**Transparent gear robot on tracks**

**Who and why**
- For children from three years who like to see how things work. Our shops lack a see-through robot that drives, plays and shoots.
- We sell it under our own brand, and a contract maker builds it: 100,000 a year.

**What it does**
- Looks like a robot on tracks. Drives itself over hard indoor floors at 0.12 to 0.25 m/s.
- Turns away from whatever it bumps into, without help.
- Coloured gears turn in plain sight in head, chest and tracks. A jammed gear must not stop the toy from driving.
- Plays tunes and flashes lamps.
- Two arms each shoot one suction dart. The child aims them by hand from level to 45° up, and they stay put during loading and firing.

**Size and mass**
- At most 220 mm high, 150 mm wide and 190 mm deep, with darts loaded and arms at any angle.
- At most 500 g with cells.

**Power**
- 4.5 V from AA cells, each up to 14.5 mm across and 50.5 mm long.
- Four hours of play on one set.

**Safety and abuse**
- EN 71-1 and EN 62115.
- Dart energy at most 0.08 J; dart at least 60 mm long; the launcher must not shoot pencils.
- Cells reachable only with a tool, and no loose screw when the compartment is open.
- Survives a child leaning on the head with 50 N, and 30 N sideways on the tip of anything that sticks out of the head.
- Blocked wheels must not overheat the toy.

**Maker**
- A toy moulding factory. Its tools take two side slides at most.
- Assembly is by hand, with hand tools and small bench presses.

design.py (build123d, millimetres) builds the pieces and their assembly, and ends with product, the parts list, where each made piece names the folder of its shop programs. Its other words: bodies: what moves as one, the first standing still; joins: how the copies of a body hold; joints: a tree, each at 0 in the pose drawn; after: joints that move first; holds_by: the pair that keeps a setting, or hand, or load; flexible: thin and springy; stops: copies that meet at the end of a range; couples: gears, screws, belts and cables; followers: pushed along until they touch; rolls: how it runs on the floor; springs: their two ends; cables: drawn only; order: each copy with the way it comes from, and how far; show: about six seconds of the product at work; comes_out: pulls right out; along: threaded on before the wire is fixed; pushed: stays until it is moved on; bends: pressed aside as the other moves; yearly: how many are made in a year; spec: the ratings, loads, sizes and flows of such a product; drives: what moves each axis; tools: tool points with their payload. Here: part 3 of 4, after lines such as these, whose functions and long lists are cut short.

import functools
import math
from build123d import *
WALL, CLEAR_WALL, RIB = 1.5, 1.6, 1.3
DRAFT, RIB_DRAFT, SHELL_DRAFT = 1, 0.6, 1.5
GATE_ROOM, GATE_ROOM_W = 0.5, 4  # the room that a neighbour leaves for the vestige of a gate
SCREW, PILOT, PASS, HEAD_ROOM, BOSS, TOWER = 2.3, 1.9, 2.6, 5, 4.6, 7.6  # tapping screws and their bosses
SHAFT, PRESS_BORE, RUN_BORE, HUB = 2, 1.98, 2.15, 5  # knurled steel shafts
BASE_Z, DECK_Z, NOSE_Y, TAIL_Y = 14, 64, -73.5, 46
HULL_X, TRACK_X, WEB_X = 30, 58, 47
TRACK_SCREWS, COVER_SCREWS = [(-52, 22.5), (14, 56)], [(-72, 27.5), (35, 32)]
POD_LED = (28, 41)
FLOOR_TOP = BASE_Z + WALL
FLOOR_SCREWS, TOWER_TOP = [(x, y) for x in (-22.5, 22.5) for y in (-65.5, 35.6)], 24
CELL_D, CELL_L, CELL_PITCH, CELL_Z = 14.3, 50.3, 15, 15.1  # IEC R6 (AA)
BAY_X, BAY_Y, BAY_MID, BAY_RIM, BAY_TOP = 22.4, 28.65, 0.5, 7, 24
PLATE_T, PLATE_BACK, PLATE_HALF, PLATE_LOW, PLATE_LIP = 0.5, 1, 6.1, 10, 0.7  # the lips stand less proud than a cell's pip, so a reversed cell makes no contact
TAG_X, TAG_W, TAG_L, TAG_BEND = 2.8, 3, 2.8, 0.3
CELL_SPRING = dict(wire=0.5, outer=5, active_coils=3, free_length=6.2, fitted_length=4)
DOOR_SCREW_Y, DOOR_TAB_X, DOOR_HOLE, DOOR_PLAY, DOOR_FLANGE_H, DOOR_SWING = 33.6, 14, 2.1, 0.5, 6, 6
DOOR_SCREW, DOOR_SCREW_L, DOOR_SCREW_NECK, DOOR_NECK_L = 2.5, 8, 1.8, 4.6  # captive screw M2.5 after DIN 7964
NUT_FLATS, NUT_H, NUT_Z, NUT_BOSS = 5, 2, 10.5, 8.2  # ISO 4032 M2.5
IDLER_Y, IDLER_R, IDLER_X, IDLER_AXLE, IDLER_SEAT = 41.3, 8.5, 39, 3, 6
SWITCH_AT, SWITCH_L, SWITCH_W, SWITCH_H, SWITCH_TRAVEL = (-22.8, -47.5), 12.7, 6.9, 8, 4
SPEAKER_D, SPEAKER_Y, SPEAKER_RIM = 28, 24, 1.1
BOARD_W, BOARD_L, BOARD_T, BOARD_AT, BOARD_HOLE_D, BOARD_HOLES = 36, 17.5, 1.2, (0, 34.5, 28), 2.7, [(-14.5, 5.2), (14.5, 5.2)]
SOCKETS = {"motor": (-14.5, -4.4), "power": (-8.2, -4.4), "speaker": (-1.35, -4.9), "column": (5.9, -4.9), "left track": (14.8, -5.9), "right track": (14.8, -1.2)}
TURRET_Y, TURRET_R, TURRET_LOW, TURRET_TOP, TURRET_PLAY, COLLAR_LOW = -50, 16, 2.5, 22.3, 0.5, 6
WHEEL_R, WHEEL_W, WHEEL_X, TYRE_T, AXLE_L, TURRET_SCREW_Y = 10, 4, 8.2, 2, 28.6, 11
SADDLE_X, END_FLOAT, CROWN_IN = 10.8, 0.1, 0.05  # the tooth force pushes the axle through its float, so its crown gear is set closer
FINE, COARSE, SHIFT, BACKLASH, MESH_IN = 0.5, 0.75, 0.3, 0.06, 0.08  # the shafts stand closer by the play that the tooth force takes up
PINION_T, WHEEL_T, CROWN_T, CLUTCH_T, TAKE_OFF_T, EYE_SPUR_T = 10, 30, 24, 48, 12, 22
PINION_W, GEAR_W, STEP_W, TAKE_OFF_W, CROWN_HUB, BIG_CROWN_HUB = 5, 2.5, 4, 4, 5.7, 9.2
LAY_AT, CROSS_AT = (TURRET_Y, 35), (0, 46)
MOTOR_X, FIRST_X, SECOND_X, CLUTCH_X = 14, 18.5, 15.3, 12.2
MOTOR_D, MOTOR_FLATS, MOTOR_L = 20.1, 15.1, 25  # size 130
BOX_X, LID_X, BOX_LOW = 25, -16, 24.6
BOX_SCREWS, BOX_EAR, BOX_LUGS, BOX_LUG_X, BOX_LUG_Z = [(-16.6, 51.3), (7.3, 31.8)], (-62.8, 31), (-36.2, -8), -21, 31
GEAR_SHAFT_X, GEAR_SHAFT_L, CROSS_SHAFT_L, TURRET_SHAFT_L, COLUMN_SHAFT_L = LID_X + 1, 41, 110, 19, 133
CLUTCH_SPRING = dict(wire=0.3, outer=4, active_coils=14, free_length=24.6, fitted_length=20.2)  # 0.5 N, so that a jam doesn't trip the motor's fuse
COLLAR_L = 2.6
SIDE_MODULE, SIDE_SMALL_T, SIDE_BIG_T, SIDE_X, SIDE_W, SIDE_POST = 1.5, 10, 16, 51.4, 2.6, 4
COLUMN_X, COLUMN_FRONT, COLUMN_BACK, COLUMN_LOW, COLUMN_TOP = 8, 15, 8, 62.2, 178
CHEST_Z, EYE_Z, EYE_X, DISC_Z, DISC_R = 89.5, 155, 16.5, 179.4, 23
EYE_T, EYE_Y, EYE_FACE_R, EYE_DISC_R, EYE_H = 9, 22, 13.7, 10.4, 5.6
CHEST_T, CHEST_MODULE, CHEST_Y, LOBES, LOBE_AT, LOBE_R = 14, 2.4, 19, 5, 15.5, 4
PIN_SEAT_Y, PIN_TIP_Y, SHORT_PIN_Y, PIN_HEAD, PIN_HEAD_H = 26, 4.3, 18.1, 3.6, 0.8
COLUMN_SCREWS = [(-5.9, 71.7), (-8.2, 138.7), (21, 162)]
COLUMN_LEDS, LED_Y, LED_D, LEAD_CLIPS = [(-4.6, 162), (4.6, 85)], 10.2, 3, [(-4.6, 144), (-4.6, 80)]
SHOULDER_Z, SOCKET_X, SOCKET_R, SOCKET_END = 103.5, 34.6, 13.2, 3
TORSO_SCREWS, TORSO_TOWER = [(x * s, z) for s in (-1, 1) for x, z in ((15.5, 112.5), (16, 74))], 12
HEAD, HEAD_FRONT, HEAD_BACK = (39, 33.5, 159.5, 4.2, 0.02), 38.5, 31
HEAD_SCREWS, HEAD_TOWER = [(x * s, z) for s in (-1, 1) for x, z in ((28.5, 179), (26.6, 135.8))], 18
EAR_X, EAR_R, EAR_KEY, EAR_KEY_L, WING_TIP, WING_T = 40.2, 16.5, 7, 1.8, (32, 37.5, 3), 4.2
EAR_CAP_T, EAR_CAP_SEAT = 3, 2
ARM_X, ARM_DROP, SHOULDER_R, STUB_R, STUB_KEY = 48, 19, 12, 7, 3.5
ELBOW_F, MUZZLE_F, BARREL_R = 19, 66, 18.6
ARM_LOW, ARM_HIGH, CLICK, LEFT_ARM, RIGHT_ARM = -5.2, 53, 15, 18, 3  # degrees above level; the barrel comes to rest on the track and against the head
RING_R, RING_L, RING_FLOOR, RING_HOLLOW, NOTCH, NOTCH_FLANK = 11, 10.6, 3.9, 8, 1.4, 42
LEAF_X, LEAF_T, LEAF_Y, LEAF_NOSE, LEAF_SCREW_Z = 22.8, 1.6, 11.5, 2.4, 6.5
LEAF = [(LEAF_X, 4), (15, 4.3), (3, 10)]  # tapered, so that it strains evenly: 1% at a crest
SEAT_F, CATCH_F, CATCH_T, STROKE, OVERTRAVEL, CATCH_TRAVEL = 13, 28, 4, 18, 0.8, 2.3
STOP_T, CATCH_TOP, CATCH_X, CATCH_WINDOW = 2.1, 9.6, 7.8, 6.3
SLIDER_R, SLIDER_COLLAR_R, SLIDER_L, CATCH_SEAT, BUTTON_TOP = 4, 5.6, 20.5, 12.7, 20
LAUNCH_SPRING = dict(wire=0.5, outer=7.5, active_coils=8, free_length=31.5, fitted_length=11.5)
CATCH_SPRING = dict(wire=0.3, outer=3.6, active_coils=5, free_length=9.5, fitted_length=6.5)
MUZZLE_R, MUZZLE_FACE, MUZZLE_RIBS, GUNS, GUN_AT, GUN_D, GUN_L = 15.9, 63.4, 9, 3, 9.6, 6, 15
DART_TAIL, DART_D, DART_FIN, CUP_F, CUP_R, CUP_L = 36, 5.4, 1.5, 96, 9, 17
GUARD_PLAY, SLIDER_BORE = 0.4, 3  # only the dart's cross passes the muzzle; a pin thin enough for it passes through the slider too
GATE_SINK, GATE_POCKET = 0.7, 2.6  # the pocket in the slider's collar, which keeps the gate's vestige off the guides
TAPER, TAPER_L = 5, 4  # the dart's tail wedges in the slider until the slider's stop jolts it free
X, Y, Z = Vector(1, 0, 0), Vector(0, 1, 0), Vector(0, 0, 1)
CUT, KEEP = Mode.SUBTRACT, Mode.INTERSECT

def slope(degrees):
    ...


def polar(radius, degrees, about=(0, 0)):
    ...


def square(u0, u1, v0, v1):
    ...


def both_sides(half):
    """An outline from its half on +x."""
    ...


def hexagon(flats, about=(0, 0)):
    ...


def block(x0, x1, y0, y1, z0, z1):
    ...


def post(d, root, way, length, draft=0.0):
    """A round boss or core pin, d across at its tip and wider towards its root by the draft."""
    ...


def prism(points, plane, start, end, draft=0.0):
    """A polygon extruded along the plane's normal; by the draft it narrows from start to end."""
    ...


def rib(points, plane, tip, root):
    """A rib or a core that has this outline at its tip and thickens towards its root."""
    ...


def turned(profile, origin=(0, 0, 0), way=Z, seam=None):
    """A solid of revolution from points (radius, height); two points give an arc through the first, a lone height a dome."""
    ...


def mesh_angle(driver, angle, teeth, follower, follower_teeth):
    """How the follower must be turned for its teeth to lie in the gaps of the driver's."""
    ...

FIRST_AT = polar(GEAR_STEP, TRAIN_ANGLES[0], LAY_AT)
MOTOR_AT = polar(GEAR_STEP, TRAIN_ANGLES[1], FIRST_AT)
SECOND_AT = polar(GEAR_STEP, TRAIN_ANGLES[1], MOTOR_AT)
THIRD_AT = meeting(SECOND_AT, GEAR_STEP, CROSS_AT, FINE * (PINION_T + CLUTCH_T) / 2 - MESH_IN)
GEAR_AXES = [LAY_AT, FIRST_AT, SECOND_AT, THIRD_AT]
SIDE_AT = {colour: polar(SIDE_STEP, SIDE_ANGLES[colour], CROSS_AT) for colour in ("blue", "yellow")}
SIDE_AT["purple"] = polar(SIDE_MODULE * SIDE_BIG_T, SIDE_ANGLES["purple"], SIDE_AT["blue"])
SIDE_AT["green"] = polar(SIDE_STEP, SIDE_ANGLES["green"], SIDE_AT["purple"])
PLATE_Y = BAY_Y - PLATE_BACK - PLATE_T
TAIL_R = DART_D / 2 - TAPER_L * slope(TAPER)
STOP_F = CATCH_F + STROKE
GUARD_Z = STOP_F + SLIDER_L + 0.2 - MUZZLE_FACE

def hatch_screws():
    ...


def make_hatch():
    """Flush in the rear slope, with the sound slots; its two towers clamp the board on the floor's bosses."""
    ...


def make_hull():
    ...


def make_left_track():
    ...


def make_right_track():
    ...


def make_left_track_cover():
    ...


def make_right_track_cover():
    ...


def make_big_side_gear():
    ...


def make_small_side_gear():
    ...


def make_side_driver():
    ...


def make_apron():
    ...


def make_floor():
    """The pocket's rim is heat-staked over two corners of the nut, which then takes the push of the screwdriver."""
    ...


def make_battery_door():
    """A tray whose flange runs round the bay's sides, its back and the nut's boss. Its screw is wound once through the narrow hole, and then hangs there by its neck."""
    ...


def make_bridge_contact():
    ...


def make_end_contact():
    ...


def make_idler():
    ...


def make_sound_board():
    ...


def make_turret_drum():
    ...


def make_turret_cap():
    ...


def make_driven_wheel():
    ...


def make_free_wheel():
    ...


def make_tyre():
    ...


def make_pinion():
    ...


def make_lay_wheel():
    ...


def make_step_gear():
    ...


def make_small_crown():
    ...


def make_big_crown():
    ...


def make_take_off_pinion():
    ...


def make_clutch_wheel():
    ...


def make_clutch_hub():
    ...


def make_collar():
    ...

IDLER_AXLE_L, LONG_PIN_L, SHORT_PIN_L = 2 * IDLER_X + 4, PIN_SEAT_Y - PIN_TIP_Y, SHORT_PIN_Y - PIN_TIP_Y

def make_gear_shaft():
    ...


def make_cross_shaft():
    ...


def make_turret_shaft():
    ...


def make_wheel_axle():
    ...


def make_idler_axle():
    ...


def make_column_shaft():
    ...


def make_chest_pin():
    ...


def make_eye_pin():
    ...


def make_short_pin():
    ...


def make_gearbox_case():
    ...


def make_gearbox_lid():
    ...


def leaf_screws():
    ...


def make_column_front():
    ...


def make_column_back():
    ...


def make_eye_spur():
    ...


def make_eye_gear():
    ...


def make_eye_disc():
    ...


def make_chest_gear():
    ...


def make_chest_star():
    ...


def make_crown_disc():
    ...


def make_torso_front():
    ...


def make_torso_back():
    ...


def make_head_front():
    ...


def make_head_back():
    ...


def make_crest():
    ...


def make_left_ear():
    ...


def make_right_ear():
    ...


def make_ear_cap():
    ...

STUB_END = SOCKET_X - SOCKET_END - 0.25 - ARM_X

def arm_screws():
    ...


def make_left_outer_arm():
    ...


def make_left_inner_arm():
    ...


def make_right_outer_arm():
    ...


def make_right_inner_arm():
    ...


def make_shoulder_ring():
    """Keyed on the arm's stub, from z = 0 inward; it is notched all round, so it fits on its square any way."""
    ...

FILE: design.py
def make_detent_leaf():
    """One springy bar across the column's back; each end has a nose, drawn 0.8 into its ring's notch."""
    with BuildPart() as leaf:
        with BuildSketch() as plan:
            Polygon(*both_sides([(x, -half) for x, half in LEAF[::-1]] + LEAF), align=None)
            fillet(plan.vertices(), 1)
            with Locations([(0, z - SHOULDER_Z) for z in leaf_screws()]):
                Circle(SCREW / 2 + 0.05, mode=CUT)
        extrude(amount=LEAF_T)
        add([prism([(-0.2, -LEAF_NOSE), (0.2, -LEAF_NOSE), (1.5, 0), (-1.5, 0)], Plane.YZ, s * (LEAF_X - 2.6), s * (LEAF_X - 0.1)) for s in (-1, 1)])
    return leaf.part


def make_muzzle():
    """Along Z, with its face at z = 0; +Y is up."""
    back, front, inner = STOP_F + STOP_T + 0.2 - MUZZLE_FACE, GUARD_Z + WALL, SLIDER_R + 0.25
    long, slim = (DART_D + GUARD_PLAY) / 2, (DART_FIN + GUARD_PLAY) / 2
    with BuildPart() as muzzle:
        add(turned([(inner + 0.2, back), (inner + 1.4, back), (inner + 1.6, -WALL), (MUZZLE_R, -WALL), (MUZZLE_R, 0), (inner + 1.5, 0), (inner + 1.2, front), (0, front), (0, GUARD_Z), (inner, GUARD_Z)]))
        for size in ((long, slim), (slim, long)):  # the cross that the dart's fins pass, with its lead-in
            slot = square(-size[0], size[0], -size[1], size[1])
            add([prism(slot, Plane.XY, GUARD_Z, front), prism(slot, Plane.XY, front - 0.5, front, -45)], mode=CUT)
        add(rib(square(-0.6, 0.6, inner + 0.6, 7.1), Plane.XY, back - 1.1, -WALL))  # key
        with PolarLocations(0, MUZZLE_RIBS, 10):
            add(prism([(inner + 1, 0), (MUZZLE_R - 1.5, 0), (MUZZLE_R - 1.5, 1), (inner + 1, 2.6)], Plane.XZ, -0.6, 0.6))
        with PolarLocations(GUN_AT, GUNS, 30):
            add(turned([(0, 0), (GUN_D / 2 + 0.2, 0), (GUN_D / 2, GUN_L - 4), (GUN_D / 2 - 0.6, GUN_L - 3.4), (GUN_D / 2 - 0.7, GUN_L), (1.1, GUN_L), (1, GUN_L - 2), (0, GUN_L - 2)]))
            add(post(2.6, (0, 0, -WALL), Z, GUN_L - 3, DRAFT), mode=CUT)
    return muzzle.part


def make_slider():
    """Along Z, with the face that the catch holds at z = 0."""
    spring, end = SEAT_F + LAUNCH_SPRING["fitted_length"] - CATCH_F, SEAT_F + OVERTRAVEL - CATCH_F
    tail, mouth = DART_TAIL - CATCH_F, DART_D / 2 + 0.1
    cone = lambda z: (TAIL_R - 0.01 + (z - tail) * slope(TAPER), z)
    socket, waist = tail - 1.5, SLIDER_BORE / 2
    with BuildPart() as slider:
        add(turned([(0, end), (2.7, end), (2.9, end + 0.6), (3.05, spring), (SLIDER_R, spring), (SLIDER_COLLAR_R, -1), (SLIDER_COLLAR_R, 0), (SLIDER_R + 0.1, 0), (SLIDER_R - 0.12, SLIDER_L), (0, SLIDER_L)]))
        add(turned([(0, end), (waist - end * slope(RIB_DRAFT), end), (waist, 0), cone(socket), cone(tail + TAPER_L + 1.2), (mouth + 0.1, SLIDER_L - 0.5), (mouth + 0.35, SLIDER_L), (0, SLIDER_L)]), mode=CUT)
        add(rib(square(SLIDER_COLLAR_R - GATE_SINK, SLIDER_COLLAR_R + 1, -GATE_POCKET / 2, GATE_POCKET / 2), Plane.XY, 0, spring), mode=CUT)  # for the gate
    return slider.part


def make_catch():
    """A frame round the slider, in XY; its stem is the button."""
    sill, side, arch = SLIDER_R + 0.15, CATCH_WINDOW, CATCH_TRAVEL - 0.3
    foot = CATCH_SPRING["fitted_length"] - CATCH_SEAT
    with BuildPart() as catch:
        with BuildSketch() as frame:
            Polygon(*square(-CATCH_X, CATCH_X, foot, CATCH_TOP), align=None)
            chamfer(frame.vertices().group_by(Axis.Y)[-1], 1.5)
            Polygon(*square(-2.5, 2.5, CATCH_TOP, BUTTON_TOP), align=None)
            Polygon(*square(-side, side, -sill, arch), align=None, mode=CUT)
            with Locations((0, arch)):
                add(Face(Wire([Edge.make_three_point_arc((-side, 0), (0, side), (side, 0)), Edge.make_line((side, 0), (-side, 0))])), mode=CUT)
        extrude(amount=CATCH_T)
        add(prism([(-sill - 0.9, CATCH_T), (-sill, CATCH_T - 2), (-sill, CATCH_T)], Plane.YZ, -side, side), mode=CUT)  # the ramp that the slider's cone rides up
        add(post(2.6, (0, foot, CATCH_T / 2), -Y, CATCH_SPRING["fitted_length"] - CATCH_TRAVEL))
    return catch.part


def make_dart_shaft():
    """Along Z from its tail: a fluted stem with a tapered tail and a barbed end for the cup."""
    length, r = CUP_F - DART_TAIL, DART_D / 2
    with BuildPart() as dart:
        with BuildSketch():
            Rectangle(DART_D + 1, DART_FIN)
            Rectangle(DART_FIN, DART_D + 1)
        extrude(amount=length - 1)
        add(turned([(0, 0), (TAIL_R, 0), (r, TAPER_L), (r - 0.05, length), (0, length)]), mode=KEEP)
        add(turned([(0, length - 1.8), (r, length - 1.8), (r, length), (1.4, length), (1.4, length + 4), (2.1, length + 4.1), (1.5, length + 7), (0, length + 7.1)]))
    return dart.part


def make_dart_cup():
    """Moulded over the shaft, in the shaft's coordinates."""
    start = CUP_F - DART_TAIL
    with BuildPart() as cup:
        add(turned([(0, start), (3.2, start), (3.3, start + CUP_L - 8.4), (4.2, start + CUP_L - 7.8), (4.3, start + CUP_L - 6), ((6.8, start + CUP_L - 3.8), (CUP_R, start + CUP_L - 0.7)), (CUP_R, start + CUP_L), (CUP_R - 0.6, start + CUP_L), start + CUP_L - 4]))
        add(make_dart_shaft(), mode=CUT)
    return cup.part


def spring(sizes):
    with BuildPart() as coil:
        add(turned(square(sizes["outer"] / 2 - sizes["wire"], sizes["outer"] / 2, 0, sizes["fitted_length"])))
    return coil.part


def make_launch_spring():
    return spring(LAUNCH_SPRING)


def make_catch_spring():
    return spring(CATCH_SPRING)


def make_clutch_spring():
    return spring(CLUTCH_SPRING)


def make_cell_spring():
    return spring(CELL_SPRING)


# ---------------------------------------------------------------- bought parts

def make_screw(length):
    with BuildPart() as screw:
        add(turned([(0, -length), (0.25, -length), (SCREW / 2, 1.84 - length), (SCREW / 2, 0), (2.2, 0), (2.2, 1.1), (1.45, 1.9), (0, 1.9)]))
        add([block(-1.1, 1.1, -0.25, 0.25, 0.9, 2), block(-0.25, 0.25, -1.1, 1.1, 0.9, 2)], mode=CUT)
    return screw.part


def make_door_screw():
    r, neck = DOOR_SCREW / 2, DOOR_SCREW_NECK / 2
    with BuildPart() as screw:
        add(turned([(0, -DOOR_SCREW_L), (r - 0.25, -DOOR_SCREW_L), (r, 0.25 - DOOR_SCREW_L), (r, -DOOR_NECK_L), (neck, -DOOR_NECK_L), (neck, 0), (2.5, 0), (2.5, 1.2), (1.6, 2.1), (0, 2.1)]))
        add([block(-1.3, 1.3, -0.3, 0.3, 0.9, 2.1), block(-0.3, 0.3, -1.3, 1.3, 0.9, 2.1)], mode=CUT)
    return screw.part


def make_door_nut():
    with BuildPart() as nut:
        add(prism(hexagon(NUT_FLATS), Plane.XY, 0, NUT_H))
        add(turned([(DOOR_SCREW / 2, 0), (NUT_FLATS / 2, 0), (3, 0.4), (3, NUT_H - 0.4), (NUT_FLATS / 2, NUT_H), (DOOR_SCREW / 2, NUT_H)]), mode=KEEP)
    return nut.part


def make_cell():
    with BuildPart() as cell:
        add(turned([(0, 0), (6.75, 0), (CELL_D / 2, 0.5), (CELL_D / 2, 48.6), (6.75, 49.1), (2.55, 49.1), (2.55, CELL_L), (0, CELL_L)]))
    return cell.part


def make_led():
    with BuildPart() as led:
        add([turned([(0, 0), (1.9, 0), (1.9, 1), (LED_D / 2, 1), (LED_D / 2, 3.66), 5.16]), block(-1.5, 1.5, -0.25, 0.25, -4, 0)])
    return led.part


def make_motor():
    with BuildPart() as motor:
        for less, top, length in ((0, 0, MOTOR_L - 5), (1, 5 - MOTOR_L, 5)):  # can and end cap
            with BuildSketch(Plane.XY.offset(top)):
                Circle((MOTOR_D - less) / 2)
                Rectangle(MOTOR_D + 1, MOTOR_FLATS - less, mode=KEEP)
            extrude(amount=-length)
        fillet(motor.faces().sort_by(Axis.Z)[-1].edges(), 0.9)
        add([post(6.1, (0, 0, 0), Z, 1.6), post(6.1, (0, 0, -MOTOR_L), -Z, 1.5)])
        add(post(SHAFT + 0.04, (0, 0, -2.6), Z, 5), mode=CUT)
        add([block(x - 0.2, x + 0.2, -1, 1, -MOTOR_L - 3, -MOTOR_L) for x in (-6.6, 6.6)])  # terminals
    return motor.part


def make_motor_shaft():
    with BuildPart() as part:
        add(turned([(0, -2.5), (SHAFT / 2, -2.5), (SHAFT / 2, 8.8), (SHAFT / 2 - 0.2, 9), (0, 9)]))
    return part.part


def make_speaker_basket():
    r = SPEAKER_D / 2
    with BuildPart() as basket:
        add(turned([(0, -5), (6.25, -5), (6.75, -4.5), (6.75, -3.1), (11.4, -3.1), (11.7, -SPEAKER_RIM), (r, -SPEAKER_RIM), (r, -0.6), (11.2, -0.6), (11, -2.6), (0, -2.6)]))
        with PolarLocations(8.9, 6):
            Cylinder(1.1, 10, mode=CUT)
    return basket.part


def make_speaker_cone():
    with BuildPart() as cone:
        add(turned([(0, -0.8), (4.9, -2), (9.2, -0.6), (11.98, -0.6), (11.98, -0.35), (9.2, -0.35), (4.9, -1.75), (0, -0.55)]))
    return cone.part


def make_speaker_gasket():
    with BuildPart() as gasket:
        add(turned(square(SPEAKER_D / 2 - 2, SPEAKER_D / 2, -0.6, 0)))
    return gasket.part


def make_speaker_terminals():
    with BuildPart() as terminals:
        add([block(-2.55, 2.55, -10.7, -7.05, -3.7, -3.1), *[post(2.2, (x, -8.9, -3.7), -Z, 0.2) for x in (-1.35, 1.35)]])
    return terminals.part


def make_switch():
    with BuildPart() as switch:
        add([block(-SWITCH_L / 2 + 0.2, SWITCH_L / 2 - 0.2, -SWITCH_W / 2 + 0.2, SWITCH_W / 2 - 0.2, 0, SWITCH_H), block(-SWITCH_L / 2, SWITCH_L / 2, -SWITCH_W / 2, SWITCH_W / 2, 0.8, SWITCH_H)])
        add(block(-2 - SWITCH_TRAVEL / 2, 2 + SWITCH_TRAVEL / 2, -1.6, 1.6, SWITCH_H - 1, SWITCH_H), mode=CUT)
        add([block(x - 0.6, x + 0.6, -0.2, 0.2, -3.2, 0) for x in (-4.7, 0, 4.7)])
    return switch.part


def make_switch_lever():
    with BuildPart() as lever:
        add(block(-2 - SWITCH_TRAVEL / 2, 2 - SWITCH_TRAVEL / 2, -1.5, 1.5, SWITCH_H - 0.95, SWITCH_H + 4))
    return lever.part


# ---------------------------------------------------------------- where the copies stand

def stand(origin, way, first=None):
    return Plane(origin, x_dir=first, z_dir=way).location


def across(x, at, angle=0.0, way=1):
    """On an axis along X, with the first tooth at that angle from +Y."""
    return stand((x, *at), X * way, (0, *polar(1, angle)))


def forward(x, y, z, angle=0.0):
    """On an axis that points to the front, with the first tooth at that angle from +X."""
    c, s = polar(1, angle)
    return stand((x, y, z), -Y, (c, 0, s))


SIDES = {"left": 1, "right": -1}
LIFT = {"left": LEFT_ARM, "right": RIGHT_ARM}
ARMS = {side: Pos(s * ARM_X, 0, SHOULDER_Z) * Rot(-LIFT[side], 0, 0) for side, s in SIDES.items()}
TURRET = Pos(0, TURRET_Y, 0)


def on_arm(side, f, up=0.0, x=0.0):
    return tuple((ARMS[side] * Pos(x, -f, up - ARM_DROP)).position)


def arm_way(side, way):
    return tuple(way.rotate(Axis.X, -LIFT[side]))


def in_bore(f):
    return [arm * forward(0, -f, -ARM_DROP) for arm in ARMS.values()]


FIRST_TURN = mesh_angle(MOTOR_AT, 0, PINION_T, FIRST_AT, WHEEL_T)
LAY_TURN = mesh_angle(FIRST_AT, FIRST_TURN, PINION_T, LAY_AT, WHEEL_T)
SECOND_TURN = mesh_angle(MOTOR_AT, 0, PINION_T, SECOND_AT, WHEEL_T)
THIRD_TURN = mesh_angle(SECOND_AT, SECOND_TURN, PINION_T, THIRD_AT, WHEEL_T)
CLUTCH_TURN = mesh_angle(THIRD_AT, THIRD_TURN, PINION_T, CROSS_AT, CLUTCH_T)
SIDE_TURN = {colour: mesh_angle(CROSS_AT, 0, SIDE_SMALL_T, SIDE_AT[colour], SIDE_BIG_T) for colour in ("blue", "yellow")}
SIDE_TURN["purple"] = mesh_angle(SIDE_AT["blue"], SIDE_TURN["blue"], SIDE_BIG_T, SIDE_AT["purple"], SIDE_BIG_T)
SIDE_TURN["green"] = mesh_angle(SIDE_AT["purple"], SIDE_TURN["purple"], SIDE_BIG_T, SIDE_AT["green"], SIDE_SMALL_T)
MESH_R = COARSE * CROWN_T / 2 - 1  # where a take-off pinion begins, from its crown's axis
FINE_MESH_R = FINE * CROWN_T / 2 - PINION_W / 2
CELLS = [(-CELL_PITCH, -1), (0, 1), (CELL_PITCH, -1)]  # x, and the way that plus points along Y

SHORT_SCREWS = {
    "gearbox ear": [stand((-WALL, *BOX_EAR), -X)],
    "gearbox": [Pos(BOX_LUG_X, y, BOX_LUG_Z + 1.95) for y in BOX_LUGS],
    "floor": [stand((x, y, TOWER_TOP - WALL), -Z) for x, y in FLOOR_SCREWS],
    **{f"{side} track": [stand((s * WEB_X, *at), X * s) for at in TRACK_SCREWS] for side, s in SIDES.items()},
    **{f"{side} cover": [stand((s * (TRACK_X - 2.2), *at), X * s) for at in COVER_SCREWS] for side, s in SIDES.items()},
    **{f"{side} arm": [ARMS[side] * stand((-s * (1 + WALL), *at), X * -s) for at in arm_screws()] for side, s in SIDES.items()},
    **{f"{side} ear": [stand((s * (EAR_X - EAR_KEY_L - EAR_CAP_SEAT), 0, HEAD[2]), X * -s)] for side, s in SIDES.items()},
    "leaf": [stand((0, LEAF_Y + LEAF_T, z), Y) for z in leaf_screws()],
    "torso": [stand((x, WALL - TORSO_TOWER, z), Y) for x, z in TORSO_SCREWS],
    "head": [stand((x, WALL - HEAD_TOWER, z), Y) for x, z in HEAD_SCREWS],
}

LONG_SCREWS = {
    "hatch": [Pos(*at) for at in hatch_screws()],
    "turret": [TURRET * stand((0, s * TURRET_SCREW_Y, TURRET_LOW + 2), -Z) for s in (-1, 1)],
    "column": [stand((x, COLUMN_BACK, z), Y) for x, z in COLUMN_SCREWS],
    **{f"{side} shoulder": [stand((s * (ARM_X + STUB_END - RING_FLOOR), 0, SHOULDER_Z), X * -s)] for side, s in SIDES.items()},
}


def screws(place):
    """The names of the screws at one place."""
    name, table = ("Screw", SHORT_SCREWS) if place in SHORT_SCREWS else ("Long screw", LONG_SCREWS)
    owners = [owner for owner, spots in table.items() for _ in spots]
    return [f"{name}-{k + 1}" for k, owner in enumerate(owners) if owner == place]


if __name__ == "__main__":
    pinion, step_gear, gear_shaft, collar = make_pinion(), make_step_gear(), make_gear_shaft(), make_collar()
    small_crown, big_crown, take_off, eye_spur = make_small_crown(), make_big_crown(), make_take_off_pinion(), make_eye_spur()
    side_driver, big_side_gear, small_side_gear = make_side_driver(), make_big_side_gear(), make_small_side_gear()
    eye_gear, eye_disc, eye_pin, ear_cap, led = make_eye_gear(), make_eye_disc(), make_eye_pin(), make_ear_cap(), make_led()
    tyre, idler, cell, cell_spring, bridge, end_contact = make_tyre(), make_idler(), make_cell(), make_cell_spring(), make_bridge_contact(), make_end_contact()
    ring, muzzle, slider, catch, dart, cup = make_shoulder_ring(), make_muzzle(), make_slider(), make_catch(), make_dart_shaft(), make_dart_cup()
    launch_spring, catch_spring = make_launch_spring(), make_catch_spring()
    screw, long_screw, box_screw = make_screw(8), make_screw(14), make_screw(22)
    plate = lambda x, s: stand((s * x, BAY_MID + s * (PLATE_Y + PLATE_T), CELL_Z), Y * -s, X * s)
    switch, speaker = stand((*SWITCH_AT, FLOOR_TOP + SWITCH_H), -Z, Y), stand((0, SPEAKER_Y, BAY_TOP + SPEAKER_D / 2), Y, X)
    side_gears = lambda colour: [across(s * SIDE_X, SIDE_AT[colour], SIDE_TURN[colour], s) for s in SIDES.values()]
    assembly = Compound(children=[
        Pos() * make_floor(),  # Floor-1
        Pos() * make_hull(),  # Hull-1
        Pos() * make_hatch(),  # Hatch-1
        Pos() * make_left_track(),  # Left track-1
        Pos() * make_right_track(),  # Right track-1
        Pos() * make_left_track_cover(),  # Left track cover-1
        Pos() * make_right_track_cover(),  # Right track cover-1
        *[across(s * SIDE_X, CROSS_AT, 0, s) * side_driver for s in SIDES.values()],  # Side driver
        *[place * big_side_gear for place in side_gears("blue")],  # Blue side gear
        *[place * big_side_gear for place in side_gears("yellow")],  # Yellow side gear
        *[place * big_side_gear for place in side_gears("purple")],  # Purple side gear
        *[place * small_side_gear for place in side_gears("green")],  # Green side gear
        Pos() * make_apron(),  # Apron-1
        Pos(0, 0, BAY_RIM) * make_battery_door(),  # Battery door-1
        stand((0, DOOR_SCREW_Y, BAY_RIM - WALL), -Z) * make_door_screw(),  # Door screw-1
        Pos(0, DOOR_SCREW_Y, NUT_Z) * make_door_nut(),  # Door nut-1
        *[plate(-CELL_PITCH / 2, s) * bridge for s in (-1, 1)],  # Bridge contact
        *[plate(CELL_PITCH, s) * end_contact for s in (-1, 1)],  # End contact
        *[stand((x, BAY_MID - s * PLATE_Y, CELL_Z), Y * s) * cell_spring for x, s in CELLS],  # Cell spring
        *[stand((x, BAY_MID + s * (PLATE_Y - CELL_L), CELL_Z), Y * s) * cell for x, s in CELLS],  # Cell
        switch * make_switch(),  # Switch-1
        switch * make_switch_lever(),  # Switch lever-1
        speaker * make_speaker_basket(),  # Speaker basket-1
        speaker * make_speaker_cone(),  # Speaker cone-1
        speaker * make_speaker_gasket(),  # Speaker gasket-1
        speaker * make_speaker_terminals(),  # Speaker terminals-1
        Pos(*BOARD_AT) * make_sound_board(),  # Sound board-1
        *[stand((s * (WEB_X - WALL - 1), *POD_LED), X * s, Y) * led for s in SIDES.values()],  # Track LED
        *[Pos(x, LED_Y, z) * led for x, z in COLUMN_LEDS],  # Column LED
        across(-IDLER_AXLE_L / 2, (IDLER_Y, IDLER_R)) * make_idler_axle(),  # Idler axle-1
        *[across(s * IDLER_X, (IDLER_Y, IDLER_R), 0, s) * idler for s in SIDES.values()],  # Idler
        TURRET * make_turret_drum(),  # Turret drum-1
        TURRET * make_turret_cap(),  # Turret cap-1
        across(-AXLE_L / 2, (TURRET_Y, WHEEL_R)) * make_wheel_axle(),  # Wheel axle-1
        across(-WHEEL_X, (TURRET_Y, WHEEL_R), 0, -1) * make_driven_wheel(),  # Driven wheel-1
        across(WHEEL_X, (TURRET_Y, WHEEL_R)) * make_free_wheel(),  # Free wheel-1
        *[across(s * WHEEL_X, (TURRET_Y, WHEEL_R)) * tyre for s in (-1, 1)],  # Tyre
        Pos(0, TURRET_Y, WHEEL_R + FINE_MESH_R) * make_turret_shaft(),  # Turret shaft-1
        Pos() * make_gearbox_case(),  # Gearbox case-1
        Pos() * make_gearbox_lid(),  # Gearbox lid-1
        across(MOTOR_X, MOTOR_AT, 90) * make_motor(),  # Motor-1
        across(MOTOR_X, MOTOR_AT) * make_motor_shaft(),  # Motor shaft-1
        across(FIRST_X - 1, MOTOR_AT) * pinion,  # Pinion-1
        across(FINE_MESH_R + 0.5, LAY_AT, -90) * pinion,  # Pinion-2
        stand((0, TURRET_Y, WHEEL_R + FINE_MESH_R), Z, -X) * pinion,  # Pinion-3
        *[across(GEAR_SHAFT_X, at) * gear_shaft for at in GEAR_AXES],  # Gear shaft
        across(FIRST_X, FIRST_AT, FIRST_TURN) * step_gear,  # Step gear-1
        across(FIRST_X, SECOND_AT, SECOND_TURN) * step_gear,  # Step gear-2
        across(SECOND_X, THIRD_AT, THIRD_TURN) * step_gear,  # Step gear-3
        across(SECOND_X, LAY_AT, LAY_TURN) * make_lay_wheel(),  # Lay wheel-1
        Pos(0, *LAY_AT) * small_crown,  # Small crown-1
        across(CROWN_IN, (TURRET_Y, WHEEL_R), 90) * small_crown,  # Small crown-2
        Pos(0, TURRET_Y, LAY_AT[1] - CROWN_HUB - GATE_ROOM - COLLAR_L) * collar,  # Collar-1
        forward(EYE_X, WALL + 0.2 + COLLAR_L - COLUMN_FRONT, EYE_Z) * collar,  # Collar-2
        across(-CROSS_SHAFT_L / 2, CROSS_AT) * make_cross_shaft(),  # Cross shaft-1
        across(CLUTCH_X, CROSS_AT, CLUTCH_TURN) * make_clutch_wheel(),  # Clutch wheel-1
        across(CLUTCH_X, CROSS_AT, CLUTCH_TURN) * make_clutch_hub(),  # Clutch hub-1
        across(-MESH_R, CROSS_AT) * make_clutch_spring(),  # Clutch spring-1
        across(-MESH_R, CROSS_AT, 90, -1) * take_off,  # Take-off pinion-1
        stand((0, 0, CHEST_Z - MESH_R), -Z, -Y) * take_off,  # Take-off pinion-2
        stand((0, 0, EYE_Z + MESH_R), Z, -Y) * take_off,  # Take-off pinion-3
        stand((0, *CROSS_AT), -Z, -X) * big_crown,  # Big crown-1
        stand((0, 0, CHEST_Z), Y, -Z) * big_crown,  # Big crown-2
        stand((0, 0, EYE_Z), Y, Z) * big_crown,  # Big crown-3
        Pos(0, 0, DISC_Z + 4 - COLUMN_SHAFT_L) * make_column_shaft(),  # Column shaft-1
        Pos() * make_column_front(),  # Column front-1
        Pos() * make_column_back(),  # Column back-1
        forward(0, -PIN_TIP_Y, CHEST_Z) * make_chest_pin(),  # Chest pin-1
        *[forward(x, -PIN_TIP_Y, EYE_Z) * eye_pin for x in (-EYE_X, EYE_X)],  # Eye pin
        forward(0, -PIN_TIP_Y, EYE_Z) * make_short_pin(),  # Short pin-1
        forward(0, -BIG_CROWN_HUB, EYE_Z, 180) * eye_spur,  # Eye spur-1
        forward(-EYE_X, -BIG_CROWN_HUB, EYE_Z, 180 / EYE_SPUR_T) * eye_spur,  # Eye spur-2
        forward(-EYE_X, -EYE_Y, EYE_Z, 90) * eye_gear,  # Right eye gear-1
        forward(EYE_X, -EYE_Y, EYE_Z, mesh_angle((-EYE_X, 0), 90, EYE_T, (EYE_X, 0), EYE_T)) * eye_gear,  # Left eye gear-1
        *[forward(x, 0.6 - EYE_Y - EYE_H, EYE_Z) * eye_disc for x in (-EYE_X, EYE_X)],  # Eye disc
        forward(0, -CHEST_Y, CHEST_Z, 18) * make_chest_gear(),  # Chest gear-1
        forward(0, -CHEST_Y - 3.4, CHEST_Z, 18) * make_chest_star(),  # Chest star-1
        Pos(0, 0, DISC_Z) * make_crown_disc(),  # Crown disc-1
        stand((0, LEAF_Y, SHOULDER_Z), Y, X) * make_detent_leaf(),  # Detent leaf-1
        Pos() * make_torso_front(),  # Torso front-1
        Pos() * make_torso_back(),  # Torso back-1
        Pos() * make_head_front(),  # Head front-1
        Pos() * make_head_back(),  # Head back-1
        Pos() * make_crest(),  # Crest-1
        Pos(EAR_X, 0, HEAD[2]) * make_left_ear(),  # Left ear-1
        Pos(-EAR_X, 0, HEAD[2]) * make_right_ear(),  # Right ear-1
        *[stand((s * (EAR_X - EAR_KEY_L), 0, HEAD[2]), X * -s) * ear_cap for s in SIDES.values()],  # Ear cap
        ARMS["left"] * make_left_outer_arm(),  # Left outer arm-1
        ARMS["left"] * make_left_inner_arm(),  # Left inner arm-1
        ARMS["right"] * make_right_outer_arm(),  # Right outer arm-1
        ARMS["right"] * make_right_inner_arm(),  # Right inner arm-1
        *[ARMS[side] * across(s * STUB_END, (0, 0), RIGHT_ARM, -s) * ring for side, s in SIDES.items()],  # Shoulder ring
        *[place * muzzle for place in in_bore(MUZZLE_FACE)],  # Muzzle
        *[place * slider for place in in_bore(CATCH_F)],  # Slider
        *[place * catch for place in in_bore(CATCH_F)],  # Catch
        *[place * launch_spring for place in in_bore(SEAT_F)],  # Launch spring
        *[arm * Pos(0, -CATCH_F - CATCH_T / 2, -ARM_DROP - CATCH_SEAT) * catch_spring for arm in ARMS.values()],  # Catch spring
        *[place * dart for place in in_bore(DART_TAIL)],  # Dart shaft
        *[place * cup for place in in_bore(DART_TAIL)],  # Dart cup
        *[place * screw for places in SHORT_SCREWS.values() for place in places],  # Screw
        *[place * long_screw for places in LONG_SCREWS.values() for place in places],  # Long screw
        *[stand((LID_X, *at), -X) * box_screw for at in BOX_SCREWS],  # Gearbox screw
    ])


# ---------------------------------------------------------------- the product

def made(material, finish, *names, folder=None, **more):
    return {name: {"folder": folder or name.lower().replace(" ", "_").replace("-", "_"), "material": material, "finish": finish, **more} for name in names}


def hinge(name, at, axis, on="frame", **more):
    return {"name": name, "type": "hinge", "on": on, "moves": name, "at": list(at), "axis": list(axis), **more}


def geared(follows, drive, ratio, follower, driver):
    return {"follows": follows, "drive": drive, "ratio": ratio, "between": [follower, driver]}


def put(copies, way=None, travel=None, **more):
    step = {"put": [copies] if isinstance(copies, str) else copies, **more}
    return {**step, "from": list(way), "travel": travel} if way is not None else step


def group(name, *steps):
    return {"group": name, "steps": list(steps)}


def lead(colour, d, *points):
    """A stranded lead through points of the frame."""
    spots = [Vector(*p) for p in points]
    unit = lambda a, b: (b - a).normalized()
    ways = [unit(*spots[:2]), *((unit(a, b) + unit(b, c)).normalized() for a, b, c in zip(spots, spots[1:], spots[2:])), unit(*spots[-2:])]
    return {"d": d, "finish": f"{colour} plastic", "through": [["frame", [round(v, 2) for v in p], [round(v, 3) for v in way]] for p, way in zip(spots, ways)]}


def plug(socket, pin, pins=2):
    """The last two points of a lead, down into its plug on the board: JST PH for the cells, JST ZH for the motor, else Molex PicoBlade."""
    pitch, height = {"power": (2, 6), "motor": (1.5, 5.6)}.get(socket, (1.25, 4.2))
    x, y = SOCKETS[socket][0] + (pin - (pins + 1) / 2) * pitch, BOARD_AT[1] + SOCKETS[socket][1]
    return (x, y, BOARD_AT[2] + BOARD_T + height + 1), (x, y, BOARD_AT[2] + BOARD_T)


def launcher_steps(side, k):
    s, shell = SIDES[side], side.title()
    inward = X * -s
    return [
        group(f"{side} launcher", put(f"Catch-{k}"), put(f"Slider-{k}", arm_way(side, Y), 30), put(f"Launch spring-{k}", arm_way(side, Y), 15), put(f"Catch spring-{k}", arm_way(side, -Z), 8), put(f"Muzzle-{k}", arm_way(side, -Y), 10)),
        group(f"{side} arm", put(f"{shell} outer arm-1"), put(f"@{side} launcher", inward, 45), put(f"{shell} inner arm-1", inward, 40), put(screws(f"{side} arm"), inward, 25), put(f"Shoulder ring-{k}", inward, 5), put(screws(f"{side} shoulder"), inward, 20)),
        group(f"{side} ear", put(f"{shell} ear-1"), put(f"Ear cap-{k}", inward, 5), put(screws(f"{side} ear"), inward, 12)),
        group(f"{side} dart", put(f"Dart shaft-{k}"), put(f"Dart cup-{k}", in_place="poured")),  # the cup is injected over the shaft
    ]


def track_steps(side, k):
    out = X * SIDES[side]
    return [group(f"{side} track", put(f"{side.title()} track-1"), put(f"Track LED-{k}", -out, 22)), put(f"@{side} track", out, 30), put(screws(f"{side} track"), out, 22)]


def cover_steps(side, k):
    out = X * SIDES[side]
    return [*[put(f"{colour.title()} side gear-{k}", out, 14) for colour in SIDE_AT], put(f"{side.title()} track cover-1", out, 8), put(screws(f"{side} cover"), out, 14)]


POM, WIRE, MOTOR, SWITCH = "acetal (POM)", "cold-heading steel C10C", "small brushed DC motor 130, 6 V, 12500 rpm, with knurled shaft", "slide switch SPDT, 12.7 x 6.9, 4 mm travel, lever 4"
SPEAKER = "small loudspeaker 28 x 5, 8 ohm, 0.5 W"
LIME, NAVY, TEAL, CORAL, BLACK, WHITE = "#b9e212 plastic", "#16275c plastic", "#12a9c0 plastic", "#f8674a plastic", "#1c1c1f plastic", "#f1f0ea plastic"
ARM_NUMBERS = list(zip(SIDES, (1, 2)))
SIDE_DRIVES = {"blue": ("cross shaft", "Side driver", -SIDE_SMALL_T / SIDE_BIG_T), "yellow": ("cross shaft", "Side driver", -SIDE_SMALL_T / SIDE_BIG_T), "purple": ("{} blue gear", "Blue side gear", -1), "green": ("{} purple gear", "Purple side gear", -SIDE_BIG_T / SIDE_SMALL_T)}
TAG_Y, SWITCH_PIN_Z, SWITCH_ON_Y = PLATE_Y - TAG_L / 2, FLOOR_TOP + SWITCH_H + 3.2, SWITCH_AT[1] + 4.7

product = {
    "name": "Transparent gear robot on tracks",
    "yearly": 100000,
    "pieces": {
        **made("ABS", LIME, "Hull", "Hatch"),
        **made("ABS", BLACK, "Floor", set=True),
        **made("ABS", BLACK, "Battery door", "Left track", "Right track", "Turret drum", "Turret cap", "Muzzle"),
        **made("ABS", "clear", "Left track cover", "Right track cover", "Apron", "Torso front", "Torso back", "Head front", "Head back"),  # the clear grade, MABS
        **made("ABS", TEAL, "Column front", "Column back", "Left ear", "Right ear", "Ear cap"),
        **made("ABS", NAVY, "Left outer arm", "Left inner arm", "Right outer arm", "Right inner arm"),
        **made("ABS", CORAL, "Chest gear", "Chest star"),
        **made("ABS", "#fb7a4a plastic", "Crest", set=True),
        **made("ABS", "#e6d81e plastic", "Crown disc"),
        **made("ABS", "#f99b0c plastic", "Right eye gear", folder="eye_gear"),
        **made("ABS", "#6fa8dc plastic", "Left eye gear", folder="eye_gear"),
        **made("ABS", WHITE, "Eye disc", "Gearbox case", "Gearbox lid"),
        **made("ABS", "#f4788a plastic", "Side driver"),
        **made("ABS", "#58b4d8 plastic", "Blue side gear", folder="big_side_gear"),
        **made("ABS", "#f2d24a plastic", "Yellow side gear", folder="big_side_gear"),
        **made("ABS", "#8a6fc0 plastic", "Purple side gear", folder="big_side_gear"),
        **made("ABS", LIME, "Green side gear", folder="small_side_gear"),
        **made(POM, WHITE, "Pinion", "Step gear", "Lay wheel", "Small crown", "Big crown", "Take-off pinion", "Eye spur", "Clutch wheel", "Clutch hub", "Collar", "Slider"),
        **made(POM, NAVY, "Catch", "Shoulder ring"),
        **made(POM, WHITE, "Detent leaf", flexible=True),
        **made("PP", BLACK, "Driven wheel", "Free wheel", "Idler"),
        **made("PP", "#777c80 plastic", "Dart shaft"),
        **made("TPE", BLACK, "Tyre"),
        **made("TPE", "#ff8a14 plastic", "Dart cup"),
        **made(WIRE, "nickel steel", "Gear shaft", "Cross shaft", "Turret shaft", "Wheel axle", "Idler axle", "Column shaft", "Chest pin", "Eye pin", "Short pin"),
        **made("steel DC01", "nickel steel", "Bridge contact", "End contact", set=True),
        **made("spring steel", "steel", "Launch spring", "Catch spring", "Clutch spring"),
        **made("spring steel", "nickel steel", "Cell spring"),
        **made("FR4", "green", "Sound board"),
        "Screw": {"bought": "TAPPING 2.3x8"},
        "Long screw": {"bought": "TAPPING 2.3x14"},
        "Gearbox screw": {"bought": "TAPPING 2.3x22"},
        "Door screw": {"bought": "captive pan head screw M2.5 x 8 with reduced shank, DIN 7964", "material": "steel", "finish": "zinc steel", "grams": 0.47,
                       "threads": [{"male": True, "d": DOOR_SCREW, "pitch": 0.45, "from": [0, 0, -DOOR_NECK_L], "to": [0, 0, -DOOR_SCREW_L]}]},
        "Door nut": {"bought": "ISO4032 M2.5"},
        "Cell": {"bought": "CELL AA"},
        "Track LED": {"bought": "LED 3"},
        "Column LED": {"bought": "LED 3"},
        "Motor": {"bought": MOTOR, "material": "steel", "finish": "zinc steel", "grams": 16.6},
        "Motor shaft": {"bought": MOTOR, "material": "steel", "finish": "steel", "grams": 0.27},
        "Speaker basket": {"bought": SPEAKER, "material": "zinc steel", "finish": "zinc steel", "grams": 5.2},
        "Speaker cone": {"bought": SPEAKER, "material": "paper or polyester film", "finish": "black plastic", "grams": 0.16, "flexible": True},
        "Speaker gasket": {"bought": SPEAKER, "material": "grey board", "finish": "black plastic", "grams": 0.08},
        "Speaker terminals": {"bought": SPEAKER, "material": "epoxy board with solder pads", "finish": "green plastic", "grams": 0.03},
        "Switch": {"bought": SWITCH, "material": "zinc steel", "finish": "zinc steel", "grams": 1.54},
        "Switch lever": {"bought": SWITCH, "material": "pom", "finish": "black plastic", "grams": 0.3},
    },
    "bodies": {
        "frame": ["Floor-1"],
        "motor": ["Motor shaft-1", "Pinion-1"],
        "first gear": ["Gear shaft-2", "Step gear-1"],
        "lay shaft": ["Gear shaft-1", "Lay wheel-1", "Pinion-2"],
        "turret shaft": ["Turret shaft-1", "Small crown-1", "Collar-1", "Pinion-3"],
        "turret": ["Turret drum-1", "Turret cap-1", *screws("turret")],
        "wheels": ["Wheel axle-1", "Small crown-2", "Driven wheel-1", "Tyre-1"],
        "free wheel": ["Free wheel-1", "Tyre-2"],
        "idlers": ["Idler axle-1", "Idler-1", "Idler-2"],
        "second gear": ["Gear shaft-3", "Step gear-2"],
        "third gear": ["Gear shaft-4", "Step gear-3"],
        "cross shaft": ["Cross shaft-1", "Clutch wheel-1", "Clutch hub-1", "Clutch spring-1", "Take-off pinion-1", "Side driver-1", "Side driver-2"],  # the clutch wheel is loose on the shaft, and slips over the hub's dogs in a jam
        **{f"{side} {colour} gear": [f"{colour.title()} side gear-{k}"] for side, k in ARM_NUMBERS for colour in SIDE_AT},
        "column shaft": ["Column shaft-1", "Big crown-1", "Take-off pinion-2", "Take-off pinion-3", "Crown disc-1"],
        "chest": ["Chest pin-1", "Big crown-2", "Chest gear-1", "Chest star-1"],
        "eye drive": ["Short pin-1", "Big crown-3", "Eye spur-1"],
        "right eye": ["Eye pin-1", "Eye spur-2", "Right eye gear-1", "Eye disc-1"],
        "left eye": ["Eye pin-2", "Collar-2", "Left eye gear-1", "Eye disc-2"],
        **{f"{side} arm": [f"{side.title()} outer arm-1", f"{side.title()} inner arm-1", f"Shoulder ring-{k}", f"Muzzle-{k}", f"Launch spring-{k}", f"Catch spring-{k}", *screws(f"{side} arm"), *screws(f"{side} shoulder")] for side, k in ARM_NUMBERS},
        **{f"{side} catch": [f"Catch-{k}"] for side, k in ARM_NUMBERS},
        **{f"{side} slider": [f"Slider-{k}"] for side, k in ARM_NUMBERS},
        **{f"{side} dart": [f"Dart shaft-{k}", f"Dart cup-{k}"] for side, k in ARM_NUMBERS},
        "switch": ["Switch lever-1"],
    },
    "joins": [
        *[[hub, shaft_name, "press"] for shaft_name, hubs in {
            "Motor shaft-1": ["Pinion-1"], "Gear shaft-1": ["Lay wheel-1", "Pinion-2"], "Gear shaft-2": ["Step gear-1"], "Gear shaft-3": ["Step gear-2"], "Gear shaft-4": ["Step gear-3"],
            "Turret shaft-1": ["Small crown-1", "Collar-1", "Pinion-3"], "Wheel axle-1": ["Small crown-2", "Driven wheel-1"], "Idler axle-1": ["Idler-1", "Idler-2"],
            "Cross shaft-1": ["Clutch hub-1", "Take-off pinion-1", "Side driver-1", "Side driver-2"], "Column shaft-1": ["Big crown-1", "Take-off pinion-2", "Take-off pinion-3", "Crown disc-1"],
            "Chest pin-1": ["Big crown-2", "Chest gear-1", "Chest star-1"], "Short pin-1": ["Big crown-3", "Eye spur-1"], "Eye pin-1": ["Eye spur-2", "Right eye gear-1"], "Eye pin-2": ["Collar-2", "Left eye gear-1"],
            "Driven wheel-1": ["Tyre-1"], "Free wheel-1": ["Tyre-2"],  # the tyres are stretched over a bead
        }.items() for hub in hubs],
        *[[f"{kind} contact-{k}", "Floor-1", "stake"] for kind in ("Bridge", "End") for k in (1, 2)],
        ["Cell spring-1", "Bridge contact-2", "solder"], ["Cell spring-2", "Bridge contact-1", "solder"], ["Cell spring-3", "End contact-2", "solder"],
        ["Eye disc-1", "Right eye gear-1", "glue"], ["Eye disc-2", "Left eye gear-1", "glue"], ["Apron-1", "Hull-1", "glue"],
        ["Crest-1", "Head front-1", "stake"], ["Floor-1", "Door nut-1", "stake"],
        ["Track LED-1", "Left track-1", "glue"], ["Track LED-2", "Right track-1", "glue"], ["Column LED-1", "Column back-1", "glue"], ["Column LED-2", "Column back-1", "glue"],
        ["Dart cup-1", "Dart shaft-1", "overmould"], ["Dart cup-2", "Dart shaft-2", "overmould"],
    ],
    "joints": [
        hinge("turret", (0, TURRET_Y, TURRET_TOP), Z),
        hinge("wheels", (0, TURRET_Y, WHEEL_R), X, "turret"),
        hinge("free wheel", (WHEEL_X, TURRET_Y, WHEEL_R), X, "turret"),  # it runs on the turning axle
        hinge("idlers", (0, IDLER_Y, IDLER_R), X),
        hinge("turret shaft", (0, TURRET_Y, BOX_LOW), Z),
        *[hinge(name, (FIRST_X, *at), X) for name, at in zip(("lay shaft", "first gear", "second gear", "third gear", "motor", "cross shaft"), (*GEAR_AXES, MOTOR_AT, CROSS_AT))],
        *[hinge(f"{side} {colour} gear", (s * SIDE_X, *at), X) for side, s in SIDES.items() for colour, at in SIDE_AT.items()],
        hinge("column shaft", (0, 0, COLUMN_LOW), Z),
        *[hinge(name, (x, -COLUMN_FRONT, z), Y) for name, x, z in (("chest", 0, CHEST_Z), ("eye drive", 0, EYE_Z), ("right eye", -EYE_X, EYE_Z), ("left eye", EYE_X, EYE_Z))],
        *[hinge(f"{side} arm", (SIDES[side] * SOCKET_X, 0, SHOULDER_Z), -X, range=[ARM_LOW - LIFT[side], ARM_HIGH - LIFT[side]], holds_by=["Detent leaf-1", f"Shoulder ring-{k}"]) for side, k in ARM_NUMBERS],
        *[{"name": f"{side} catch", "type": "slide", "on": f"{side} arm", "moves": f"{side} catch", "at": on_arm(side, CATCH_F + CATCH_T / 2), "axis": arm_way(side, -Z), "range": [0, CATCH_TRAVEL]} for side in SIDES],
        *[{"name": f"{side} slider", "type": "slide", "on": f"{side} arm", "moves": f"{side} slider", "at": on_arm(side, STOP_F), "axis": arm_way(side, -Y), "range": [-OVERTRAVEL, STROKE], "after": {f"{side} catch": CATCH_TRAVEL}, "holds_by": [f"Catch-{k}", f"Slider-{k}"]} for side, k in ARM_NUMBERS],
        *[{"name": f"{side} dart", "type": "slide", "on": f"{side} slider", "moves": f"{side} dart", "at": on_arm(side, STOP_F), "axis": arm_way(side, -Y), "range": [0, 40], "comes_out": True, "holds_by": [f"Dart shaft-{k}", f"Slider-{k}"]} for side, k in ARM_NUMBERS],
        {"name": "switch", "type": "slide", "on": "frame", "moves": "switch", "at": [*SWITCH_AT, BASE_Z], "axis": list(Y), "range": [0, SWITCH_TRAVEL]},
    ],
    "stops": [
        *[{"joint": f"{side} arm", "at": end - LIFT[side], "between": [f"{side.title()} inner arm-1", other]} for side in SIDES for end, other in ((ARM_LOW, f"{side.title()} track-1"), (ARM_HIGH, "Head front-1"))],
        *[{"joint": f"{side} {part}", "at": end, "between": [f"{part.title()}-{k}", f"{side.title()} outer arm-1"]} for side, k in ARM_NUMBERS for part, end in (("slider", STROKE), ("slider", -OVERTRAVEL), ("catch", 0), ("catch", CATCH_TRAVEL))],
    ],
    "couples": [
        geared("lay shaft", "turret shaft", CROWN_T / PINION_T, "Pinion-2", "Small crown-1"),
        geared("first gear", "lay shaft", -WHEEL_T / PINION_T, "Step gear-1", "Lay wheel-1"),
        geared("motor", "first gear", -WHEEL_T / PINION_T, "Pinion-1", "Step gear-1"),
        geared("second gear", "motor", -PINION_T / WHEEL_T, "Step gear-2", "Pinion-1"),
        geared("third gear", "second gear", -PINION_T / WHEEL_T, "Step gear-3", "Step gear-2"),
        geared("cross shaft", "third gear", -PINION_T / CLUTCH_T, "Clutch wheel-1", "Step gear-3"),
        *[geared(f"{side} {colour} gear", drive.format(side), ratio, f"{colour.title()} side gear-{k}", f"{driver}-{k}") for side, k in ARM_NUMBERS for colour, (drive, driver, ratio) in SIDE_DRIVES.items()],
        geared("column shaft", "cross shaft", TAKE_OFF_T / CROWN_T, "Big crown-1", "Take-off pinion-1"),
        geared("chest", "column shaft", -TAKE_OFF_T / CROWN_T, "Big crown-2", "Take-off pinion-2"),
        geared("eye drive", "column shaft", TAKE_OFF_T / CROWN_T, "Big crown-3", "Take-off pinion-3"),
        geared("right eye", "eye drive", -1, "Eye spur-2", "Eye spur-1"),
        geared("left eye", "right eye", -1, "Left eye gear-1", "Right eye gear-1"),
    ],
    # The turret is a differential: the pinion is in mesh with the axle's crown gear, 10 to 24, whether its shaft turns or the turret swivels;
    "followers": [{"joint": "wheels", "between": ["Small crown-2", "Pinion-3"], "pushed": True}],
    "springs": [
        *[{"copy": f"Launch spring-{k}", "from": [f"{side} arm", on_arm(side, SEAT_F)], "to": [f"{side} slider", on_arm(side, SEAT_F + LAUNCH_SPRING["fitted_length"])]} for side, k in ARM_NUMBERS],
        *[{"copy": f"Catch spring-{k}", "from": [f"{side} arm", on_arm(side, CATCH_F + CATCH_T / 2, -CATCH_SEAT)], "to": [f"{side} catch", on_arm(side, CATCH_F + CATCH_T / 2, CATCH_SPRING["fitted_length"] - CATCH_SEAT)]} for side, k in ARM_NUMBERS],
    ],
    "bends": [["Detent leaf-1", "Shoulder ring-1"], ["Detent leaf-1", "Shoulder ring-2"]],
    "rolls": {"along": [0, -1, 0], "wheels": [["wheels", "Tyre-1"], ["free wheel", "Tyre-2"], ["idlers", "Idler-1"]], "driven_by": "wheels"},
    # On 4.5 V the motor turns 9,400 rpm free and 7,300 rpm at 0.6 mN m, and behind its fuse gives 2.1 at standstill; the gearing, 21.6 to 1, passes 55% of it.
    # The turret shaft turns the wheels, at 0.18 m/s on a hard floor. From a pull of 0.57 N, about half of what the driven tyre grips, it swivels the turret instead:
    # that is how the toy leaves a wall, and why it is not one for deep carpet.
    "drives": [{"joint": "turret shaft", "by": ["Motor-1", "Motor shaft-1"], "rated": 0.007, "peak": 0.025, "speed": 2000}],
    "tools": [{"on": f"Muzzle-{k}", "at": on_arm(side, MUZZLE_F), "payload_kg": 0.002} for side, k in ARM_NUMBERS],
    # One rail: 4.5 V from three AA cells, up to 0.37 A running and 0.75 A with the motor stalled. Plus goes through the slide switch,
    # the only stop, to J1 and a 0.5 A resettable fuse on the sound board; minus goes straight to J1. A series diode guards chip and lamps.
    # J2 feeds the motor (100 nF and a diode across it) through a resettable fuse of its own, which holds 0.25 A and trips by 0.5 A: a stall draws 0.6 A.
    # J3 feeds the speaker through 15 ohm and the tune chip's transistor, J4 and J6 one track LED each, and J5 the head and chest LEDs;
    # the LEDs flash by themselves, each through 220 ohm. There are no sensors, brakes or encoders.
    "cables": [
        lead("red", 0.9, (-CELL_PITCH - TAG_X, BAY_MID - TAG_Y, BAY_TOP), (-CELL_PITCH - TAG_X, BAY_MID - TAG_Y, BAY_TOP + 2), (-22, -28.5, 29), (-25.4, -35, 29.5), (-24.2, -40.6, 29.7), (SWITCH_AT[0], SWITCH_ON_Y, SWITCH_PIN_Z + 0.5), (SWITCH_AT[0], SWITCH_ON_Y, SWITCH_PIN_Z)),
        lead("red", 0.9, (*SWITCH_AT, SWITCH_PIN_Z), (*SWITCH_AT, SWITCH_PIN_Z + 3), (-25.5, -42, 35.5), (-25.5, -31, 38), (-24.5, 8, 39), (-19, 25.5, 43.5), (-11.5, 29.6, 42.5), *plug("power", 1)),
        lead("black", 0.9, (CELL_PITCH + TAG_X, BAY_MID + TAG_Y, BAY_TOP), (CELL_PITCH + TAG_X + 0.1, BAY_MID + TAG_Y, BAY_TOP + 0.6), (20, 26.6, 28.5), (19.8, 30.4, 35), (15, 31, 42.5), (0, 32, 42), *plug("power", 2)),
        lead("red", 0.9, (MOTOR_X - MOTOR_L - 3, MOTOR_AT[0], MOTOR_AT[1] + 6.6), (LID_X - 1, MOTOR_AT[0], MOTOR_AT[1] + 6.6), (-21.5, -24, 44.5), (-21.5, 0, 41.5), (-19.5, 21, 42), (-16.3, 27.5, 40.8), *plug("motor", 1)),
        lead("black", 0.9, (MOTOR_X - MOTOR_L - 3, MOTOR_AT[0], MOTOR_AT[1] - 6.6), (LID_X - 1, MOTOR_AT[0], MOTOR_AT[1] - 6.6), (-20.5, -24, 35.5), (-19.5, 0, 40), (-17.5, 21, 43), (-14.4, 27.5, 41.6), *plug("motor", 2)),
        *[lead("white", 0.8, (s * 1.4, SPEAKER_Y - 3.8, 47), (s * 1.6, SPEAKER_Y - 4.6, 47), (s * 6.5, 17.8, 47.3), (s * 13, 23, 47.5), (s * 8, 28.2, 45), (s * 1.5 - 0.7, 29.5, 40), *plug("speaker", pin, 3)) for s, pin in ((-1, 1), (1, 2))],
        *[lead(colour, 0.8, (s * (WEB_X - WALL - 5), POD_LED[0] + dy, POD_LED[1]), (s * HULL_X, POD_LED[0] + dy, POD_LED[1]), (s * 22, POD_LED[0] + dy + 0.6, POD_LED[1]), *([(16.6 + dy / 2, 28.6 + dy / 2, 39)] if s > 0 else [(-5, 33 + dy, 44.5), (11.4 + dy, 33.3 + dy / 2, 39.5)]), *plug(f"{side} track", pin)) for side, s in SIDES.items() for dy, colour, pin in ((-1.2, "red", 1), (1.2, "black", 2))],
        *[lead(colour, 0.8, (x + dx, LED_Y, z - 4), (x + dx, LED_Y, z - 5), *[(x + dx * 0.5, 9.4, down) for down in (145, 126, 104, 82) if down < z - 7], (x / 3 + dx * 0.5, 9.4, 74), (x / 3 + dx * 0.5, 9.4, 66), (x / 3 + dx * 0.5, 9.6, 62.6), (x * 0.6 + dx * 0.5, 14, 59.5), (x * 1.2 + dx * 0.5, 23.5, 53.3), (x * 0.6 + dx * 0.5 + 2.5, 28.8, 45), *plug("column", pin, 4)) for (x, z), first in zip(COLUMN_LEDS, (1, 3)) for dx, colour, pin in ((-1.2, "red", first), (1.2, "black", first + 1))],
    ],
    "order": [
        # gears on their shafts
        group("motor", put(["Motor-1", "Motor shaft-1"]), put("Pinion-1", X, 10)),
        group("lay shaft", put("Gear shaft-1"), put("Pinion-2", X, 25), put("Lay wheel-1", X, 15)),
        *[group(name, put(f"Gear shaft-{k + 1}"), put(f"Step gear-{k}", X, 16)) for k, name in enumerate(("first gear", "second gear", "third gear"), 1)],
        group("cross shaft", put("Cross shaft-1"), put("Clutch hub-1", X, 45), put("Clutch wheel-1", -X, 75), put("Clutch spring-1", -X, 70), put("Take-off pinion-1", -X, 50)),
        # turret
        group("driven wheel", put("Driven wheel-1"), put("Tyre-1", -X, 6)),
        group("free wheel", put("Free wheel-1"), put("Tyre-2", X, 6)),
        group("axle", put("Wheel axle-1"), put("Small crown-2", -X, 15), put("@driven wheel", -X, 10), put("@free wheel", X, 10)),
        group("turret", put("Turret shaft-1"), put("Pinion-3", -Z, 8), put("Turret drum-1", Z, 26), put("Collar-1", Z, 8), put("Small crown-1", Z, 6), put("@axle", -Z, 14), put("Turret cap-1", -Z, 12), put(screws("turret"), -Z, 20)),
        # gearbox
        group("gearbox", put("Gearbox case-1"), *[put(f"@{name}", -X, 45) for name in ("first gear", "second gear", "motor", "third gear", "lay shaft")], put("@cross shaft", -X, 85), put("@turret", -X, 45), put("Gearbox lid-1", -X, 60), put(["Gearbox screw-1", "Gearbox screw-2", *screws("gearbox ear")], -X, 25)),
        # floor
        group("rear bridge", put("Bridge contact-2"), put("Cell spring-1", -Y, 6)),
        group("front bridge", put("Bridge contact-1"), put("Cell spring-2", Y, 6)),
        group("minus contact", put("End contact-2"), put("Cell spring-3", -Y, 6)),
        put("Floor-1"), put("Door nut-1", Z, 8), *[put(name, -Z, 26) for name in ("@rear bridge", "@front bridge", "@minus contact", "End contact-1")],
        put(["Switch-1", "Switch lever-1"], Z, 15), put([f"Speaker {part}-1" for part in ("basket", "cone", "gasket", "terminals")], Z, 20),
        put("Idler axle-1", X, 75), put("Idler-1", X, 17), put("Idler-2", -X, 17),
        put("@gearbox", Z, 55), put(screws("gearbox"), Z, 35),
        put("Hull-1", Z, 52), put(screws("floor"), -Z, 28),
        # tracks; both ends of the cross shaft are open while its drivers are pressed on, so the far end is backed up
        *[step for side, k in ARM_NUMBERS for step in track_steps(side, k)],
        *[put(f"Side driver-{k}", X * SIDES[side], 14) for side, k in ARM_NUMBERS],
        *[step for side, k in ARM_NUMBERS for step in cover_steps(side, k)],
